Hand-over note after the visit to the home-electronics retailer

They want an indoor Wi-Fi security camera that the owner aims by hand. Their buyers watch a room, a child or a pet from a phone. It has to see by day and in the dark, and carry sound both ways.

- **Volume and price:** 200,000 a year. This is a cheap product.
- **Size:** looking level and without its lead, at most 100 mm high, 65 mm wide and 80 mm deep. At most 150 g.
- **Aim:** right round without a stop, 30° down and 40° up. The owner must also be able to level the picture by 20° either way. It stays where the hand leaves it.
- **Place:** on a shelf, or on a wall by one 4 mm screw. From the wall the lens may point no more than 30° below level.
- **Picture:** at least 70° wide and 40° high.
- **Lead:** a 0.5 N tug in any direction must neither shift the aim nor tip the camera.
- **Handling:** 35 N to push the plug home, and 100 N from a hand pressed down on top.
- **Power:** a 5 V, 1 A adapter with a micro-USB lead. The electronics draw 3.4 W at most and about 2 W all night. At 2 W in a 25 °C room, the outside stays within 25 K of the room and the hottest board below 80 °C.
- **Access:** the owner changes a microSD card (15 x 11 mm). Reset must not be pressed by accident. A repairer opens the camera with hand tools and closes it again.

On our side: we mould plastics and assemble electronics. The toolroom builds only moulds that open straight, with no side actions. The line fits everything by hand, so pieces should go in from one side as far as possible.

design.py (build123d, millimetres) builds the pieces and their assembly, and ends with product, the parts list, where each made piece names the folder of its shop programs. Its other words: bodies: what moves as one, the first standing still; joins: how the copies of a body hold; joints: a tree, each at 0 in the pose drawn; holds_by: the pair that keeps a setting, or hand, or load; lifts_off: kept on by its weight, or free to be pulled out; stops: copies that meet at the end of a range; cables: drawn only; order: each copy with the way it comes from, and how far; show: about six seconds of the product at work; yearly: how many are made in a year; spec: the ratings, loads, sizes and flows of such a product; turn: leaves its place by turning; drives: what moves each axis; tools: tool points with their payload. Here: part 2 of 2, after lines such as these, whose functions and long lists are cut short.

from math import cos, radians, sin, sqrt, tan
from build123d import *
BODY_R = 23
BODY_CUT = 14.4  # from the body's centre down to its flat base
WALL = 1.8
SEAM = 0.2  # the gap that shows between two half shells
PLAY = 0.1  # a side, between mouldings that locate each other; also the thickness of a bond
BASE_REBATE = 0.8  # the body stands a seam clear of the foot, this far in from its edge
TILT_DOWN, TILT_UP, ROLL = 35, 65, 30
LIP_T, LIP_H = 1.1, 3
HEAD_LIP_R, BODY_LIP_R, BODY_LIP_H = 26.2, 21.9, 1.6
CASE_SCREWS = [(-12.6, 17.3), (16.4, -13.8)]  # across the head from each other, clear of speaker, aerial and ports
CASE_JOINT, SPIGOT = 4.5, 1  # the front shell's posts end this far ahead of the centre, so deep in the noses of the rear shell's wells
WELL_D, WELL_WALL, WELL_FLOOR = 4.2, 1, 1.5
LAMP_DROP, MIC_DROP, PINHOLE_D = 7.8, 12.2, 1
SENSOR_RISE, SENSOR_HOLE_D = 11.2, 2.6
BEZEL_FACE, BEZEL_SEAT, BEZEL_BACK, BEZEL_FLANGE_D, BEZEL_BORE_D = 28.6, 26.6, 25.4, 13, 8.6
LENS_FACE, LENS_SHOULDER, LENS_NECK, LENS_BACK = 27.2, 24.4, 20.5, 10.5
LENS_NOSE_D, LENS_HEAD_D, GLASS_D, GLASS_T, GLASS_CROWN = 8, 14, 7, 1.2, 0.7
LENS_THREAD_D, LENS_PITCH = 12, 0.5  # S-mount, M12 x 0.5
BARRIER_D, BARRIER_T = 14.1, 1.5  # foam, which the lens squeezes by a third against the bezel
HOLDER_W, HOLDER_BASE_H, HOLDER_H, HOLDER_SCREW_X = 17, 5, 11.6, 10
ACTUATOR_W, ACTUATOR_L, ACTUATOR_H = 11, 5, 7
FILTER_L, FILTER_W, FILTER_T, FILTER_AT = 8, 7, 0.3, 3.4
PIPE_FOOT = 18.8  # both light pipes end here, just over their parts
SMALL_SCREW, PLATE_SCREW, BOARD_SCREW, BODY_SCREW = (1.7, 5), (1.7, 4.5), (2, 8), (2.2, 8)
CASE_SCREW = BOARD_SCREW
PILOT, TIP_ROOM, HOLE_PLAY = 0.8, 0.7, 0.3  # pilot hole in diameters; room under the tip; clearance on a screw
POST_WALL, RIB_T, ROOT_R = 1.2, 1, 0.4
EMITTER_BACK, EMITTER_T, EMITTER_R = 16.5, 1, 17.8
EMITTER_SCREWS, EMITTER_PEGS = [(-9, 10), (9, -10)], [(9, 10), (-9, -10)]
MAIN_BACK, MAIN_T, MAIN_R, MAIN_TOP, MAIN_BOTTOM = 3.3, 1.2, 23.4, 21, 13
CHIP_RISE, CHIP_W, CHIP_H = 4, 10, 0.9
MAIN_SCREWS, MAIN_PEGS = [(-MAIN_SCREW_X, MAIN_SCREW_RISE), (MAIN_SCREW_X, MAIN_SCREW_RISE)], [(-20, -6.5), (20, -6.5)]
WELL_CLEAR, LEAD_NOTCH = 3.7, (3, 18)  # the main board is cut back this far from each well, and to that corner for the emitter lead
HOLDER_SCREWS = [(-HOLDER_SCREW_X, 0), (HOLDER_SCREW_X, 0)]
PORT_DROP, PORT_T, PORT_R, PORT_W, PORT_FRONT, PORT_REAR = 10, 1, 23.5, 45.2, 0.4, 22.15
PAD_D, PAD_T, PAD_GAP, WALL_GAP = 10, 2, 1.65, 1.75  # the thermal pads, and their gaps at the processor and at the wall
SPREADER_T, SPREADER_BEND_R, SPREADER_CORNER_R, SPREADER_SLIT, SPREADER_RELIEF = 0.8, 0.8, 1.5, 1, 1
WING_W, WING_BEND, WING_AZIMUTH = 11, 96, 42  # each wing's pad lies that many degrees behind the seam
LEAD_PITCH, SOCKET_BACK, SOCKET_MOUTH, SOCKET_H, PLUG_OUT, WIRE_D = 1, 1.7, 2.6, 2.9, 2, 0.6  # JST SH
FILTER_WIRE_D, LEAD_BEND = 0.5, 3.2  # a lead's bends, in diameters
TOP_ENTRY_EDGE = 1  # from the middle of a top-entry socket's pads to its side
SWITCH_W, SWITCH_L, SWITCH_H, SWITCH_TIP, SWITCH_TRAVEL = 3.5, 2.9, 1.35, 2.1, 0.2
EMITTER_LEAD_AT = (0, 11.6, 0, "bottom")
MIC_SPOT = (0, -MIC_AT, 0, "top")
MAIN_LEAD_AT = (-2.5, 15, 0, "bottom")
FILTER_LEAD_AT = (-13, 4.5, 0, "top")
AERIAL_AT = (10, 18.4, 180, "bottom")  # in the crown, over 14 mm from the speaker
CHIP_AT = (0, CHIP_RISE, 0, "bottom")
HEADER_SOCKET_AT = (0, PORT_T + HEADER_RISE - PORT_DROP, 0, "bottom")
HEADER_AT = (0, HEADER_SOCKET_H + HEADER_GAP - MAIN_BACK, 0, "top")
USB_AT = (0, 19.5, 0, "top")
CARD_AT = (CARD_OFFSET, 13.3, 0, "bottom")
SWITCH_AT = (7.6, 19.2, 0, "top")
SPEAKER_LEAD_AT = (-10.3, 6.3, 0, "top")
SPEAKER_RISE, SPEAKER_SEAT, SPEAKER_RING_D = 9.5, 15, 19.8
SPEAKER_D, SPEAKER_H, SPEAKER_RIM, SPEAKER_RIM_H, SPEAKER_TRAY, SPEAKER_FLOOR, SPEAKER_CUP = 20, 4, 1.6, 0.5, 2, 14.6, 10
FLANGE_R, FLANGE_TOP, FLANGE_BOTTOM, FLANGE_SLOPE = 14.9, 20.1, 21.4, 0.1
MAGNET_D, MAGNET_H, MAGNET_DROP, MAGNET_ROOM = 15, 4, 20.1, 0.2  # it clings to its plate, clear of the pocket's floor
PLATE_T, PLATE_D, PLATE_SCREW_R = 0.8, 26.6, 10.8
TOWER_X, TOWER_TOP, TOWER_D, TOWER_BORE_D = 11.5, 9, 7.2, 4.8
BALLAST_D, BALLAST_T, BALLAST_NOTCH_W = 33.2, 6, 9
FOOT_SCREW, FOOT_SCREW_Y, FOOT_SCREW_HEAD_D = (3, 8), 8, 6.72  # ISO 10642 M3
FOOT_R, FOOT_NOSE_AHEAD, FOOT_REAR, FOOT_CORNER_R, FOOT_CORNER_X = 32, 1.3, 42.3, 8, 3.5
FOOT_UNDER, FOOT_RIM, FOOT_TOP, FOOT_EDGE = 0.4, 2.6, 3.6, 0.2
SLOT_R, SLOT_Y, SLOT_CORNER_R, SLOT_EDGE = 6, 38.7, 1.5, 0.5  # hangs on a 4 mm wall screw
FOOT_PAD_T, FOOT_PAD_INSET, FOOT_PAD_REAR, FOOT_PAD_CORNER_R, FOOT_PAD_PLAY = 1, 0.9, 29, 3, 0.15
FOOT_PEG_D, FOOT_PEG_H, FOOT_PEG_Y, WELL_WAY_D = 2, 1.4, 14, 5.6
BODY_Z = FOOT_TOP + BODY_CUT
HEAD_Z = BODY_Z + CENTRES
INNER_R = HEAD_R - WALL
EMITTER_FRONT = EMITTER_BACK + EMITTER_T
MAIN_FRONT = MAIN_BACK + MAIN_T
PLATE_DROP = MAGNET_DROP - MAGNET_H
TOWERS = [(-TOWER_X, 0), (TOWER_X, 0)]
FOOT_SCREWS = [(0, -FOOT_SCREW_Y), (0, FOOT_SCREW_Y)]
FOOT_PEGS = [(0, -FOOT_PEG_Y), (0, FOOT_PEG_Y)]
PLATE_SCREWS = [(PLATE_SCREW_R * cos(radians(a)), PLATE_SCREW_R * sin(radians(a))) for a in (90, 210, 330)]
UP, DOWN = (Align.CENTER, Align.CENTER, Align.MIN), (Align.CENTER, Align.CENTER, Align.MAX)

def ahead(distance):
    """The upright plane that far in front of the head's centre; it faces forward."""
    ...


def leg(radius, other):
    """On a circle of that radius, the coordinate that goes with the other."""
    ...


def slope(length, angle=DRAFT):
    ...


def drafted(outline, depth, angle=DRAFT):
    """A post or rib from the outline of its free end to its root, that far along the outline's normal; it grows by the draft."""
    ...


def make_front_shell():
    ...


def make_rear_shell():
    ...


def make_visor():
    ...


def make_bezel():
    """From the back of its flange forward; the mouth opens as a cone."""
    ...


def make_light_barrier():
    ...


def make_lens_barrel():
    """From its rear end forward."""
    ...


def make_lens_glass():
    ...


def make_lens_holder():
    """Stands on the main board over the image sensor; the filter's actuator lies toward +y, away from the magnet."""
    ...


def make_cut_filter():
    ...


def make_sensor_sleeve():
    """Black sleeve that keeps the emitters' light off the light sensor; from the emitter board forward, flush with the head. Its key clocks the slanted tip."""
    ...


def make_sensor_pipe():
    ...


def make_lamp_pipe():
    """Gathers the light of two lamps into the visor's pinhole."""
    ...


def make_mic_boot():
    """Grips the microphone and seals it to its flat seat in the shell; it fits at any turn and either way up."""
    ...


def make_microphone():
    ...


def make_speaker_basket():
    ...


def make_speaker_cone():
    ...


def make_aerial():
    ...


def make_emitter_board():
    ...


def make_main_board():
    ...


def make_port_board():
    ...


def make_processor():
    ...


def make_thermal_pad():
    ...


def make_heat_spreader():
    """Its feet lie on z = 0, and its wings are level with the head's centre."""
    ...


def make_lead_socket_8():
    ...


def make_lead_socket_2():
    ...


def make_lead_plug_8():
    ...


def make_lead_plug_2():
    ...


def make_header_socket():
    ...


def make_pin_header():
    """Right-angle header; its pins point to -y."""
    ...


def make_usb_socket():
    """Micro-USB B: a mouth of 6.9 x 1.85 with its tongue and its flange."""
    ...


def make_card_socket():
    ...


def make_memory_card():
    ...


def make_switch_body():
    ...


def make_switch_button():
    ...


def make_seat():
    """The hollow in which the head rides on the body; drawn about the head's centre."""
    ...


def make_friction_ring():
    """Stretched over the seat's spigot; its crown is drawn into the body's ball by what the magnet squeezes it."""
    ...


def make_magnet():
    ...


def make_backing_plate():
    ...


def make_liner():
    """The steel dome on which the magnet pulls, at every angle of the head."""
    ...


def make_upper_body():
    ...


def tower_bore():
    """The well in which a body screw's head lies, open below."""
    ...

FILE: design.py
def make_lower_body():
    inner, floor, lip_in = BODY_R - WALL, WALL - BODY_CUT, BODY_LIP_R - LIP_T
    rim, base, root = (leg(BODY_R, SEAM / 2), -SEAM / 2), (leg(BODY_R, BODY_CUT - SEAM), SEAM - BODY_CUT), (lip_in - 0.12, -leg(inner, lip_in - 0.12))
    with BuildPart() as shell:
        with BuildSketch(Plane.YZ):
            with BuildLine():
                RadiusArc(base, rim, -BODY_R)
                Polyline(rim, (BODY_LIP_R, -SEAM / 2), (BODY_LIP_R - slope(BODY_LIP_H), BODY_LIP_H - 0.3), (BODY_LIP_R - 0.15, BODY_LIP_H), (lip_in, BODY_LIP_H), root)
                RadiusArc(root, (leg(inner, floor), floor), inner)
                Polyline((leg(inner, floor), floor), (0, floor), (0, -BODY_CUT), (base[0] - BASE_REBATE - SEAM, -BODY_CUT), (base[0] - BASE_REBATE, base[1]), base)
            make_face()
        revolve(axis=Axis.Z)
        with BuildSketch(Plane.XY.offset(TOWER_TOP), mode=Mode.PRIVATE) as end:
            with Locations(*TOWERS):
                Circle(TOWER_D / 2)
        add(drafted(end.sketch, floor - TOWER_TOP))
        fillet(shell.edges().filter_by(GeomType.CIRCLE).filter_by(lambda e: abs(e.arc_center.Z - floor) < 0.01), ROOT_R)
        with Locations(*TOWERS):
            add(tower_bore(), mode=Mode.SUBTRACT)
            Cylinder((BODY_SCREW[0] + HOLE_PLAY) / 2, 2 * BODY_R, mode=Mode.SUBTRACT)
        with Locations(*FOOT_SCREWS):
            Cylinder(FOOT_SCREW[0] / 2 + 0.2, 2 * BODY_R, mode=Mode.SUBTRACT)
        with Locations(*FOOT_PEGS):
            Cylinder(FOOT_PEG_D / 2 + PLAY, 2 * BODY_R, mode=Mode.SUBTRACT)
    return shell.part


def make_ballast():
    """Weights the body so that, upright, the camera just stands the worst tug of 0.5 N at the USB socket's mouth, though not at the angled plug's outer end; and is the nut plate for the foot's screws."""
    with BuildPart() as ballast:
        with BuildSketch() as outline:
            Circle(BALLAST_D / 2)
            with PolarLocations(TOWER_X + 5, 2):
                SlotCenterToCenter(10, BALLAST_NOTCH_W, mode=Mode.SUBTRACT)
            fillet(outline.vertices().filter_by(lambda v: abs(v.X) > TOWER_X + 1), 1.5)
            with Locations(*FOOT_SCREWS):
                Circle(FOOT_SCREW[0] / 2, mode=Mode.SUBTRACT)
        extrude(amount=BALLAST_T)
    return ballast.part


def foot_outline(height, inset=0.0, round_r=None):
    """A round nose and a tapered tail with round corners; with round_r, a circle in as many arcs, for the crown."""
    nose, corner, y = FOOT_R - inset, FOOT_CORNER_R - inset, FOOT_REAR - FOOT_CORNER_R
    front, rear = Vector(0, -FOOT_NOSE_AHEAD), Vector(FOOT_CORNER_X, y)
    along, share = (rear - front).normalized(), (FOOT_R - FOOT_CORNER_R) / (rear - front).length
    side = along * share + Vector(along.Y, -along.X) * leg(1, share)
    right = [front - Vector(0, nose), front + side * nose, rear + side * corner, rear + Vector(0, corner)]
    if round_r:
        right = [p.normalized() * round_r for p in right]
    with BuildSketch(Plane.XY.offset(height), mode=Mode.PRIVATE) as outline:
        with BuildLine():
            ring = right[1:] + [Vector(-p.X, p.Y) for p in right[:0:-1]]
            for a, b, radius in zip(ring, ring[1:], (0, corner, 0, corner, 0)):
                RadiusArc(a, b, -(round_r or radius)) if round_r or radius else Line(a, b)
            ThreePointArc(ring[-1], right[0], ring[0])
        make_face()
    return outline.sketch


def pad_outline(height, grown=0.0):
    """The foot's outline, drawn in and cut short of the slot."""
    with BuildSketch(mode=Mode.PRIVATE) as outline:
        add(foot_outline(0, FOOT_PAD_INSET - grown))
        with Locations((0, FOOT_PAD_REAR + grown)):
            Rectangle(2 * FOOT_R, FOOT_R, align=(Align.CENTER, Align.MIN), mode=Mode.SUBTRACT)
        fillet(outline.vertices().group_by(Axis.Y)[-1], FOOT_PAD_CORNER_R + grown)
    return Pos(0, 0, height) * outline.sketch


def make_foot():
    with BuildPart() as foot:
        loft([foot_outline(FOOT_UNDER), foot_outline(FOOT_RIM - FOOT_EDGE, slope(FOOT_RIM, 2)), foot_outline(FOOT_RIM, FOOT_EDGE + 0.1),
              foot_outline(FOOT_TOP, round_r=leg(BODY_R, BODY_CUT))], ruled=True)
        with BuildSketch(Plane.XY.offset(FOOT_UNDER), mode=Mode.PRIVATE) as slot:
            with Locations((0, SLOT_Y)):
                Circle(SLOT_R)
                Rectangle(3 * SLOT_R, 2 * SLOT_R, align=(Align.CENTER, Align.MIN), mode=Mode.SUBTRACT)
            fillet(slot.vertices().group_by(Axis.Y)[-1], SLOT_CORNER_R)
        add(drafted(slot.sketch, FOOT_TOP, 2), mode=Mode.SUBTRACT)
        fillet(foot.edges(Select.NEW).filter_by(lambda e: e.bounding_box().min.Z > FOOT_RIM - FOOT_EDGE), SLOT_EDGE)
        add(drafted(pad_outline(FOOT_PAD_T, FOOT_PAD_PLAY), -FOOT_PAD_T, 3), mode=Mode.SUBTRACT)  # recess for the pad
        with Locations(*TOWERS):  # ways to the body's screws
            Cone(WELL_WAY_D / 2 + slope(FOOT_TOP, 2), WELL_WAY_D / 2, FOOT_TOP, align=UP, mode=Mode.SUBTRACT)
        with Locations(*[(x, y, FOOT_TOP) for x, y in FOOT_PEGS]):
            Cone(FOOT_PEG_D / 2, FOOT_PEG_D / 2 - 0.15, FOOT_PEG_H, align=UP)
        with Locations(*[Location((x, y, FOOT_PAD_T), (180, 0, 0)) for x, y in FOOT_SCREWS]):
            CounterSinkHole(FOOT_SCREW[0] / 2 + 0.2, FOOT_SCREW_HEAD_D / 2, depth=FOOT_TOP, counter_sink_angle=90)
    return foot.part


def make_foot_pad():
    """Its holes leave all four screws in reach."""
    with BuildPart() as pad:
        with BuildSketch():
            add(pad_outline(0))
            with Locations(*FOOT_SCREWS, *TOWERS):
                Circle(FOOT_SCREW_HEAD_D / 2 + 0.4, mode=Mode.SUBTRACT)
        extrude(amount=FOOT_PAD_T)
    return pad.part


# ---------------------------------------------------------------- screws

def make_tapping_screw(d, length):
    """Pan head with a cross recess."""
    head, high = 0.95 * d, 0.83 * d
    with BuildPart() as screw:
        with BuildSketch(Plane.XZ):
            Polygon((0, -length), (0.1 * d, -length), (d / 2, 0.8 * d - length), (d / 2, 0), (head, 0), (head, 0.58 * high), (0.65 * d, high), (0, high), align=None)
        revolve(axis=Axis.Z)
        with Locations((0, 0, high)):
            for turn in (0, 90):
                Box(d, 0.22 * d, 0.6 * high, rotation=(0, 0, turn), align=DOWN, mode=Mode.SUBTRACT)
    return screw.part


def make_small_screw():
    return make_tapping_screw(*SMALL_SCREW)


def make_plate_screw():
    return make_tapping_screw(*PLATE_SCREW)


def make_board_screw():
    return make_tapping_screw(*BOARD_SCREW)


def make_case_screw():
    return make_tapping_screw(*CASE_SCREW)


def make_body_screw():
    return make_tapping_screw(*BODY_SCREW)


def make_foot_screw():
    (d, length), head = FOOT_SCREW, FOOT_SCREW_HEAD_D / 2
    with BuildPart() as screw:
        with BuildSketch(Plane.XZ):
            Polygon((0, -length), (d / 2 - 0.3, -length), (d / 2, 0.3 - length), (d / 2, d / 2 - head), (head, 0), (0, 0), align=None)
        revolve(axis=Axis.Z)
        with BuildSketch():
            RegularPolygon(1, 6, major_radius=False)
        extrude(amount=-1.3, mode=Mode.SUBTRACT)
    return screw.part


# ---------------------------------------------------------------- places

HEAD = Location((0, 0, HEAD_Z))
BODY = Location((0, 0, BODY_Z))
FLIP = Rot(0, 180, 0)


def forward(distance, x=0, z=0):
    """A place in the head, that far ahead of its centre, whose z points forward."""
    return HEAD * ahead(distance).location * Pos(x, z, 0)


EMITTER_BOARD = (forward(EMITTER_BACK), EMITTER_T)
MAIN_BOARD = (forward(MAIN_BACK), MAIN_T)
PORT_BOARD = (HEAD * Pos(0, 0, -PORT_DROP), PORT_T)
HOLDER = forward(MAIN_FRONT)
SPREADER = forward(MAIN_BACK) * FLIP
WING_PADS = [HEAD * Rot(0, 0, angle) * Pos(INNER_R - WALL_GAP, 0, 0) * Rot(0, 90, 0) for angle in (WING_AZIMUTH, 180 - WING_AZIMUTH)]
SPEAKER = forward(-SPEAKER_SEAT, 0, SPEAKER_RISE) * FLIP * Rot(0, 0, 180)


def on(board, spot):
    """The place of a part that stands on a board."""
    (place, thickness), (x, y, angle, side) = board, spot
    return place * Pos(x, y, thickness if side == "top" else 0) * Rot(0, 0, angle) * (Location() if side == "top" else FLIP)


MAIN_LEAD = on(MAIN_BOARD, MAIN_LEAD_AT) * Pos(0, TOP_ENTRY_EDGE, SOCKET_BACK) * Rot(90, 0, 0)

if __name__ == "__main__":
    small_screw, socket_8, socket_2, plug_8, plug_2 = make_small_screw(), make_lead_socket_8(), make_lead_socket_2(), make_lead_plug_8(), make_lead_plug_2()
    plate_screw, board_screw, body_screw, foot_screw = make_plate_screw(), make_board_screw(), make_body_screw(), make_foot_screw()
    case_screw, thermal_pad = make_case_screw(), make_thermal_pad()
    assembly = Compound(children=[
        Location() * make_foot(),  # Foot-1
        Location() * make_foot_pad(),  # Foot pad-1
        *[Pos(x, y, FOOT_PAD_T) * FLIP * foot_screw for x, y in FOOT_SCREWS],  # Foot screw
        BODY * make_lower_body(),  # Lower body shell-1
        BODY * Pos(0, 0, WALL - BODY_CUT) * make_ballast(),  # Ballast-1
        BODY * make_upper_body(),  # Upper body shell-1
        BODY * make_liner(),  # Steel liner-1
        *[BODY * Pos(x, y, TOWER_TOP - WALL) * FLIP * body_screw for x, y in TOWERS],  # Body screw
        HEAD * make_seat(),  # Seat-1
        HEAD * Pos(0, 0, -FLANGE_BOTTOM) * make_friction_ring(),  # Friction ring-1
        HEAD * Pos(0, 0, -MAGNET_DROP) * make_magnet(),  # Magnet-1
        HEAD * Pos(0, 0, -PLATE_DROP) * make_backing_plate(),  # Backing plate-1
        *[HEAD * Pos(x, y, PLATE_T - PLATE_DROP) * plate_screw for x, y in PLATE_SCREWS],  # Plate screw
        HEAD * make_front_shell(),  # Front head shell-1
        HEAD * make_rear_shell(),  # Rear head shell-1
        *[forward(CASE_JOINT - WELL_FLOOR, x, z) * FLIP * case_screw for x, z in CASE_SCREWS],  # Case screw
        HEAD * make_visor(),  # Visor-1
        forward(BEZEL_BACK) * make_bezel(),  # Lens bezel-1
        forward(BEZEL_BACK - BARRIER_T) * make_light_barrier(),  # Light barrier-1
        forward(PIPE_FOOT, 0, -LAMP_DROP) * make_lamp_pipe(),  # Lamp light pipe-1
        forward(EMITTER_FRONT, 0, SENSOR_RISE) * make_sensor_sleeve(),  # Sensor sleeve-1
        forward(PIPE_FOOT, 0, SENSOR_RISE) * make_sensor_pipe(),  # Sensor light pipe-1
        on(EMITTER_BOARD, MIC_SPOT) * make_mic_boot(),  # Microphone boot-1
        on(EMITTER_BOARD, MIC_SPOT) * make_microphone(),  # Microphone-1
        EMITTER_BOARD[0] * make_emitter_board(),  # Emitter board-1
        *[forward(EMITTER_BACK, x, z) * FLIP * small_screw for x, z in EMITTER_SCREWS],  # Emitter screw
        on(EMITTER_BOARD, EMITTER_LEAD_AT) * socket_8,  # Emitter lead socket-1
        on(EMITTER_BOARD, EMITTER_LEAD_AT) * plug_8,  # Emitter lead plug-1
        MAIN_BOARD[0] * make_main_board(),  # Main board-1
        MAIN_LEAD * make_lead_socket_8(),  # Top-entry socket-1
        MAIN_LEAD * plug_8,  # Emitter lead plug-2
        on(MAIN_BOARD, FILTER_LEAD_AT) * socket_2,  # Two-way socket-1
        on(MAIN_BOARD, FILTER_LEAD_AT) * plug_2,  # Two-way plug-1
        on(MAIN_BOARD, AERIAL_AT) * make_aerial(),  # Aerial-1
        on(MAIN_BOARD, HEADER_SOCKET_AT) * make_header_socket(),  # Header socket-1
        on(MAIN_BOARD, CHIP_AT) * make_processor(),  # Video processor-1
        on(MAIN_BOARD, CHIP_AT) * Pos(0, 0, CHIP_H + (PAD_GAP - PAD_T) / 2) * thermal_pad,  # Thermal pad-1
        *[place * thermal_pad for place in WING_PADS],  # Thermal pad
        SPREADER * make_heat_spreader(),  # Heat spreader-1
        *[forward(MAIN_BACK - SPREADER_T, x, z) * FLIP * board_screw for x, z in MAIN_SCREWS],  # Board screw
        HOLDER * make_lens_holder(),  # Lens holder-1
        HOLDER * Pos(0, 0, FILTER_AT) * make_cut_filter(),  # Cut filter-1
        *[forward(MAIN_BACK, x, z) * FLIP * small_screw for x, z in HOLDER_SCREWS],  # Holder screw
        forward(LENS_BACK) * make_lens_barrel(),  # Lens barrel-1
        forward(LENS_FACE) * make_lens_glass(),  # Lens glass-1
        PORT_BOARD[0] * make_port_board(),  # Port board-1
        on(PORT_BOARD, HEADER_AT) * make_pin_header(),  # Pin header-1
        on(PORT_BOARD, USB_AT) * make_usb_socket(),  # USB socket-1
        on(PORT_BOARD, CARD_AT) * make_card_socket(),  # Card socket-1
        on(PORT_BOARD, CARD_AT) * make_memory_card(),  # Memory card-1
        on(PORT_BOARD, SWITCH_AT) * make_switch_body(),  # Reset switch body-1
        on(PORT_BOARD, SWITCH_AT) * make_switch_button(),  # Reset switch button-1
        on(PORT_BOARD, SPEAKER_LEAD_AT) * socket_2,  # Two-way socket-2
        on(PORT_BOARD, SPEAKER_LEAD_AT) * plug_2,  # Two-way plug-2
        SPEAKER * make_speaker_basket(),  # Speaker basket-1
        SPEAKER * make_speaker_cone(),  # Speaker cone-1
    ])


def made(folder, material, finish, **more):
    return {"folder": folder, "material": material, "finish": finish, **more}


def bought(name, material, finish, grams, **more):
    return {"bought": name, "material": material, "finish": finish, "grams": grams, **more}


def tapping(screw):
    return {"bought": f"TAPPING {screw[0]}x{screw[1]}", "finish": "zinc steel"}


def point(place, x=0, y=0, z=0):
    return [round(v, 2) for v in (place * Pos(x, y, z)).position]


def wire(colour, corners, d=WIRE_D):
    """A lead through its corners, which count from the head's centre; each is bent to LEAD_BEND diameters."""
    corners, radius = [Vector(corner) for corner in corners], LEAD_BEND * d
    runs = [(b - a).normalized() for a, b in zip(corners, corners[1:])]
    stations = [(corners[0], runs[0])]
    for corner, into, out in zip(corners[1:], runs, runs[1:]):
        half = radians(into.get_angle(out)) / 2
        stations += [(corner - into * radius * tan(half), into), (corner + (out - into).normalized() * radius * (1 / cos(half) - 1), (into + out).normalized()),
                     (corner + out * radius * tan(half), out)]
    stations.append((corners[-1], runs[-1]))
    return {"d": d, "finish": f"{colour} plastic", "through": [["head", point(HEAD, *at), [round(v, 3) for v in along]] for at, along in stations]}


def in_head(place, x=0, y=0, z=0):
    return tuple((HEAD.inverse() * place * Pos(x, y, z)).position)


def leaving(plug, x):
    """Where a wire leaves a plug."""
    return in_head(plug, x, SOCKET_MOUTH + PLUG_OUT, SOCKET_H / 2)


def emitter_wire(k, colour):
    """From the emitter board through a fold of slack and the main board's notch, and round into its socket from behind."""
    (x, y, z), last = (leaving(plug, (3.5 - k) * LEAD_PITCH) for plug in (on(EMITTER_BOARD, EMITTER_LEAD_AT), MAIN_LEAD))
    fold, over, behind = 4.2, LEAD_NOTCH[1] + 1.6, last[1] + 2.2
    return wire(colour, [(x, y, z), (x, y, z + 2.2), (x, y + fold, z + 2.2), (x, y + fold, z - 2), (last[0], y + 2 * fold, z - 2), (last[0], y + 2 * fold, over),
                         (last[0], behind, over), (last[0], behind, last[2]), last])


def filter_wire(side, colour):
    """From its plug through a loop to the side of the actuator."""
    x, y, z = first = leaving(on(MAIN_BOARD, FILTER_LEAD_AT), side)
    last = in_head(HOLDER, -ACTUATOR_W / 2, z + 3.4, ACTUATOR_H - 1.5 - side)
    return wire(colour, [first, (x, y, last[2]), (x, *last[1:]), last], FILTER_WIRE_D)


def speaker_wire(side, colour):
    """Long enough to be plugged in while the rear shell lies beside the front one; the slack coils between spreader and speaker, far from the lip."""
    x, y, z = first = leaving(on(PORT_BOARD, SPEAKER_LEAD_AT), side)
    last = in_head(SPEAKER, -side, (SPEAKER_CUP + SPEAKER_FLOOR) / 4, -SPEAKER_TRAY - 1.1)
    coil, under, over, wide = 6 + side, -3, 8, 10
    return wire(colour, [first, (x, y + 2.4, z), (x, y + 2.4, under), (x, coil, under), (wide, coil, under), (wide, coil, over), (-wide, coil, over), (-wide, coil, last[2]),
                         (last[0], coil, last[2]), last])


def put(*copies, side, travel=30):
    return {"put": list(copies), "from": side, "travel": travel}


def copies(name, count):
    return [f"{name}-{k + 1}" for k in range(count)]


FRONT, BACK, ABOVE, BELOW = [0, -1, 0], [0, 1, 0], [0, 0, 1], [0, 0, -1]
WHITE, BLACK = "#f4f3f0 plastic", "#141414 plastic"
LENS = "M12 x 0.5 board lens 3.6 mm F2.0"  # on the sensor's 5.8 x 3.2 mm it sees 77 x 48 degrees
HOLDER_NAME = "M12 lens holder with switched infrared-cut filter 3.3 V"
LOUDSPEAKER, SWITCH = "small loudspeaker 20 x 4, 8 ohm, 0.5 W", "side-push tactile switch 3.5 x 2.9, surface mount, 1.6 N"
BASE = ["Foot-1", "Foot pad-1", *copies("Foot screw", 2), "Lower body shell-1", "Ballast-1", "Upper body shell-1", "Steel liner-1", *copies("Body screw", 2)]
IN_HEAD = ["Seat-1", "Friction ring-1", "Magnet-1", "Backing plate-1", *copies("Plate screw", 3), "Front head shell-1", "Rear head shell-1", *copies("Case screw", 2), "Visor-1",
           "Lens bezel-1", "Light barrier-1", "Lamp light pipe-1", "Sensor sleeve-1", "Sensor light pipe-1", "Microphone boot-1", "Microphone-1", "Emitter board-1",
           *copies("Emitter screw", 2), "Emitter lead socket-1", "Top-entry socket-1", *copies("Emitter lead plug", 2), "Main board-1", *copies("Two-way socket", 2),
           *copies("Two-way plug", 2), "Header socket-1", "Video processor-1", *copies("Thermal pad", 3), "Heat spreader-1", *copies("Board screw", 2), "Lens holder-1", "Cut filter-1",
           *copies("Holder screw", 2), "Lens barrel-1", "Lens glass-1", "Port board-1", "Pin header-1", "USB socket-1", "Card socket-1", "Memory card-1",
           "Reset switch body-1", "Speaker basket-1", "Speaker cone-1", "Aerial-1"]

product = {
    "name": "Two-ball indoor Wi-Fi camera",
    "yearly": 200000,
    "pieces": {
        "Foot": made("foot", "ABS", "#e6e4df plastic"),
        "Foot pad": made("foot_pad", "rubber EPDM", "dark grey rubber"),
        "Lower body shell": made("lower_body", "ABS", WHITE),
        "Upper body shell": made("upper_body", "ABS", WHITE),
        "Ballast": made("ballast", "mild steel S235", "zinc steel", threads=[{"male": False, "d": FOOT_SCREW[0], "pitch": 0.5, "from": [x, y, 0], "to": [x, y, BALLAST_T]} for x, y in FOOT_SCREWS]),
        "Steel liner": made("liner", "steel DC01", "zinc steel"),
        "Seat": made("seat", "ABS", BLACK),
        "Friction ring": made("friction_ring", "TPU", BLACK),  # 55 Shore D
        "Backing plate": made("backing_plate", "steel DC01", "zinc steel"),
        "Front head shell": made("front_shell", "ABS", WHITE),
        "Rear head shell": made("rear_shell", "ABS", WHITE),
        "Visor": made("visor", "PC", "#16110f plastic"),  # dyed to pass infrared only
        "Lens bezel": made("bezel", "ABS", BLACK),
        "Light barrier": made("light_barrier", "foam", "black foam"),
        "Lamp light pipe": made("lamp_pipe", "PC", "clear"),
        "Sensor light pipe": made("sensor_pipe", "PC", "clear"),
        "Sensor sleeve": made("sensor_sleeve", "silicone", "black rubber"),
        "Microphone boot": made("mic_boot", "silicone", "black rubber"),
        "Emitter board": made("emitter_board", "FR4", "black"),
        "Main board": made("main_board", "FR4", "green"),
        "Port board": made("port_board", "FR4", "green"),
        "Thermal pad": made("thermal_pad", "silicone", "#7fa3c8 rubber"),
        "Heat spreader": made("heat_spreader", "aluminium 5052-H32", "black anodised aluminium"),
        "Magnet": {"bought": f"MAGNET {MAGNET_D}x{MAGNET_H}"},
        "Lens barrel": bought(LENS, "aluminium", BLACK, 3.5, threads=[{"male": True, "d": LENS_THREAD_D, "pitch": LENS_PITCH, "from": [0, 0, LENS_NECK - LENS_BACK], "to": [0, 0, 0]}]),
        "Lens glass": bought(LENS, "glass", "#4a2a34 glass", 0.2),
        "Lens holder": bought(HOLDER_NAME, "PC", BLACK, 3, threads=[{"male": False, "d": LENS_THREAD_D, "pitch": LENS_PITCH, "from": [0, 0, HOLDER_H], "to": [0, 0, HOLDER_BASE_H]}]),
        "Cut filter": bought(HOLDER_NAME, "glass", "clear", 0.03),
        "Microphone": bought("electret microphone capsule 4 x 1.5, surface mount, -42 dB", "aluminium", "aluminium", 0.05),
        "Speaker basket": bought(LOUDSPEAKER, "zinc steel", "zinc steel", 2.4),
        "Speaker cone": bought(LOUDSPEAKER, "polyester film", "black", 0.08, flexible=True),
        "Aerial": bought("ceramic chip aerial 2.4 GHz 3.2 x 1.6", "ceramic", "white", 0.02),
        "Video processor": bought("H.264 video processor chip QFN-88, 0.6 W", "epoxy", BLACK, 0.25),
        "Emitter lead socket": bought("JST SH socket 8-way 1 A", "PA6", "#e8e0c8 plastic", 0.2),
        "Top-entry socket": bought("JST SH top-entry socket 8-way 1 A", "PA6", "#e8e0c8 plastic", 0.2),
        "Emitter lead plug": bought("JST SH plug 8-way 1 A", "PA6", "white plastic", 0.1),
        "Two-way socket": bought("JST SH socket 2-way 1 A", "PA6", "#e8e0c8 plastic", 0.06),
        "Two-way plug": bought("JST SH plug 2-way 1 A", "PA6", "white plastic", 0.04),
        "Header socket": bought("pin socket 2 x 7, 1.27 pitch, 1 A", "PA6", BLACK, 0.25),
        "Pin header": bought("right-angle pin header 2 x 7, 1.27 pitch, 1 A", "PA6", BLACK, 0.2),
        "USB socket": bought("micro-USB B socket 5 V 1.8 A", "stainless steel", "stainless steel", 0.25),
        "Card socket": bought("microSD push-push socket", "stainless steel", "stainless steel", 0.5),
        "Memory card": bought("microSD card 32 GB", "epoxy", BLACK, 0.25),
        "Reset switch body": bought(SWITCH, "PA6", "stainless steel", 0.03),
        "Reset switch button": bought(SWITCH, "PA6", BLACK, 0.003),
        "Emitter screw": tapping(SMALL_SCREW),
        "Holder screw": tapping(SMALL_SCREW),
        "Plate screw": tapping(PLATE_SCREW),
        "Board screw": tapping(BOARD_SCREW),
        "Case screw": tapping(CASE_SCREW),
        "Body screw": tapping(BODY_SCREW),
        "Foot screw": {"bought": f"ISO10642 M{FOOT_SCREW[0]}x{FOOT_SCREW[1]}", "finish": "zinc steel"},
    },
    "bodies": {"base": BASE, "head": IN_HEAD, "button": ["Reset switch button-1"]},
    "joins": [
        ["Foot pad-1", "Foot-1", "glue"], ["Steel liner-1", "Upper body shell-1", "glue"],
        ["Friction ring-1", "Seat-1", "press"], ["Magnet-1", "Backing plate-1", "magnet"],
        ["Seat-1", "Front head shell-1", "glue"],  # takes up the play in the groove, so that the aim stays set
        *[[pad, "Heat spreader-1", "glue"] for pad in copies("Thermal pad", 3)],  # they only cling by their own tack, and are then squeezed
        ["Visor-1", "Front head shell-1", "glue"], ["Lamp light pipe-1", "Visor-1", "glue"],
        ["Sensor light pipe-1", "Sensor sleeve-1", "press"], ["Microphone boot-1", "Microphone-1", "press"],
        ["Speaker basket-1", "Rear head shell-1", "glue"],
        *[[part, "Emitter board-1", "solder"] for part in ("Microphone-1", "Emitter lead socket-1")],
        *[[part, "Main board-1", "solder"] for part in ("Top-entry socket-1", "Two-way socket-1", "Aerial-1", "Header socket-1", "Video processor-1")],
        *[[part, "Port board-1", "solder"] for part in ("Pin header-1", "USB socket-1", "Card socket-1", "Reset switch body-1", "Two-way socket-2")],
        # Plugs are held by their sprung contacts and the card by its socket's latch, and all come out by hand
        ["Emitter lead plug-1", "Emitter lead socket-1", "press"], ["Emitter lead plug-2", "Top-entry socket-1", "press"],
        *[[f"Two-way plug-{k}", f"Two-way socket-{k}", "press"] for k in (1, 2)],
        ["Pin header-1", "Header socket-1", "press"], ["Memory card-1", "Card socket-1", "press"],
    ],
    "joints": [
        # The magnet, not the head's weight, keeps it on: grade N35 pulls 9 N on the liner, which at a ring friction of 0.4 holds 90 mN m of tilt and 55 of pan.
        # Weight and a tug of 0.5 N on the lead ask 45 and 12. The ring bears 33 degrees off the axis, so the head slides, and doesn't rock, up to a friction of 0.65.
        # Hung on a wall and leant back 60 degrees, with an angled plug, it looks 30 degrees down; at the full 65 the largest such plug would touch the wall.
        # No stop ends a range: pan is endless, and beyond 65 degrees of tilt the magnet runs off the liner
        {"name": "aim", "type": "ball", "on": "base", "moves": "head", "at": [0, 0, BODY_Z], "axis": [0, 0, 1],
         "range": {"tilt": [-ROLL, ROLL], "lean": [-TILT_DOWN, TILT_UP], "turn": [-180, 180]},  # sideways; down and up; pan
         "holds_by": ["Friction ring-1", "Upper body shell-1"], "lifts_off": True},
        # A pin through the panel pushes the reset button in, and its own spring pushes it back
        {"name": "switch", "type": "slide", "on": "head", "moves": "button", "at": point(on(PORT_BOARD, SWITCH_AT), 0, 0, SWITCH_H / 2), "axis": FRONT, "range": [0, SWITCH_TRAVEL]},
    ],
    "drives": [],  # aimed by hand, with no motor
    "tools": [{"on": "Lens glass-1", "at": point(forward(LENS_FACE + GLASS_CROWN)), "payload_kg": 0}],  # it looks, and carries nothing
    "stops": [{"joint": "switch", "at": SWITCH_TRAVEL, "between": ["Reset switch button-1", "Reset switch body-1"]}],
    # Rails. 5 V, 1 A from a USB adapter: micro-USB socket, resettable fuse and surge diode on the port board, then by the pin header to the main board.
    #   3.3 V, 0.6 A and 1.1 V, 0.4 A: step-down converters on the main board. 1.8 V, 0.1 A and 2.8 V, 0.05 A: linear regulators from 3.3 V.
    # Loads. Emitters, 5 V, 0.12 A, switched by a MOSFET on their board; status lamps, light sensor and microphone, on the processor's pins: all by the eight-way lead.
    #   Cut filter's coil, 3.3 V, 0.13 A in pulses: DRV8837 on the main board, by its two-way lead. Speaker, 8 ohm, 0.5 W: PAM8302 on the port board, by its two-way lead.
    #   Image sensor and aerial: on the main board. Card and reset switch: by the pin header. The microphone's bias is filtered from the 2.8 V rail.
    # No wire crosses the ball joint, and with no motor there is no brake, encoder or stop circuit.
    "cables": [
        *[emitter_wire(k, colour) for k, colour in enumerate(("red", "black", "yellow", "green", "blue", "orange", "white", "grey"))],
        filter_wire(-0.5, "red"), filter_wire(0.5, "black"), speaker_wire(-0.5, "red"), speaker_wire(0.5, "black"),
    ],
    "order": [
        {"group": "body top", "steps": [{"put": ["Upper body shell-1"]}, put("Steel liner-1", side=BELOW)]},
        {"group": "magnet", "steps": [{"put": ["Backing plate-1"]}, put("Magnet-1", side=BELOW)]},
        {"group": "seat", "steps": [{"put": ["Seat-1"]}, put("@magnet", side=ABOVE), put(*copies("Plate screw", 3), side=ABOVE), put("Friction ring-1", side=BELOW)]},
        {"group": "emitters", "steps": [{"put": ["Emitter board-1"]}, put("Microphone-1", side=FRONT), put("Emitter lead socket-1", side=BACK), put("Emitter lead plug-1", side=ABOVE),
                                        put("Microphone boot-1", side=FRONT)]},
        {"group": "camera", "steps": [
            {"put": ["Main board-1"]}, put("Video processor-1", "Header socket-1", "Top-entry socket-1", "Aerial-1", side=BACK), put("Two-way socket-1", side=FRONT),
            put("Lens holder-1", "Cut filter-1", side=FRONT), put(*copies("Holder screw", 2), side=BACK), put("Two-way plug-1", side=ABOVE),
            put("Lens barrel-1", "Lens glass-1", side=FRONT)]},
        {"group": "ports", "steps": [
            {"put": ["Port board-1"]}, put("Pin header-1", "USB socket-1", "Two-way socket-2", side=ABOVE), put("Reset switch body-1", "Reset switch button-1", side=ABOVE), put("Card socket-1", side=BELOW)]},
        {"group": "sensor eye", "steps": [{"put": ["Sensor sleeve-1"]}, put("Sensor light pipe-1", side=BACK)]},
        {"group": "spreader", "steps": [{"put": ["Heat spreader-1"]}, put("Thermal pad-1", side=FRONT),
                                        *[put(f"Thermal pad-{k}", side=[side * cos(radians(WING_AZIMUTH)), sin(radians(WING_AZIMUTH)), 0]) for k, side in ((2, 1), (3, -1))]]},
        {"group": "back", "steps": [{"put": ["Rear head shell-1"]}, put("Speaker basket-1", "Speaker cone-1", side=FRONT)]},
        # The front shell lies face down, and after the visor all goes straight in from behind. The speaker's is the only lead to the rear shell, and is plugged last
        {"group": "head", "steps": [
            {"put": ["Front head shell-1"]}, put("Visor-1", side=FRONT), put("Lens bezel-1", side=BACK), put("Lamp light pipe-1", side=BACK), put("Light barrier-1", side=BACK),
            put("@sensor eye", side=BACK), put("@emitters", side=BACK), put(*copies("Emitter screw", 2), side=BACK),
            put("@camera", side=BACK, travel=40), put("@spreader", side=BACK), put(*copies("Board screw", 2), side=BACK), put("Emitter lead plug-2", side=BACK),
            put("@seat", side=BACK, travel=40), put("@ports", side=BACK), put("Two-way plug-2", side=BACK), put("@back", side=BACK, travel=40),
            put(*copies("Case screw", 2), side=BACK, travel=40), put("Memory card-1", side=BACK)]},
        {"put": ["Lower body shell-1"]}, put("Foot-1", side=BELOW), put("Ballast-1", side=ABOVE), put(*copies("Foot screw", 2), side=BELOW),
        put("@body top", side=ABOVE), put(*copies("Body screw", 2), side=BELOW), put("Foot pad-1", side=BELOW), put("@head", side=ABOVE),
    ],
    "show": [
        {"light": True, "seconds": 0.4},
        {"move": {"aim.turn": 110}, "seconds": 1.2}, {"move": {"aim.turn": -90}, "seconds": 1.6}, {"move": {"aim.turn": 0, "aim.lean": -30}, "seconds": 1},
        {"move": {"aim.lean": 55}, "seconds": 1.3}, {"move": {"aim.lean": 0, "aim.tilt": 25}, "seconds": 0.8}, {"move": {"aim.tilt": -25}, "seconds": 0.8}, {"move": {"aim.tilt": 0}, "seconds": 0.5},
        {"move": {"switch": SWITCH_TRAVEL}, "seconds": 0.2}, {"move": {"switch": 0}, "seconds": 0.2},
    ],
    "spec": {"grams": 128,
             "volts": 5, "watts": 3.4,  # at most, with radio, emitters, filter and speaker all on; about 2 W through the night
             "loads": [{"on": "USB socket-1", "newtons": 35, "way": FRONT}, {"on": "Front head shell-1", "newtons": 100, "way": BELOW}]},  # a plug pushed home; a hand on the head
}
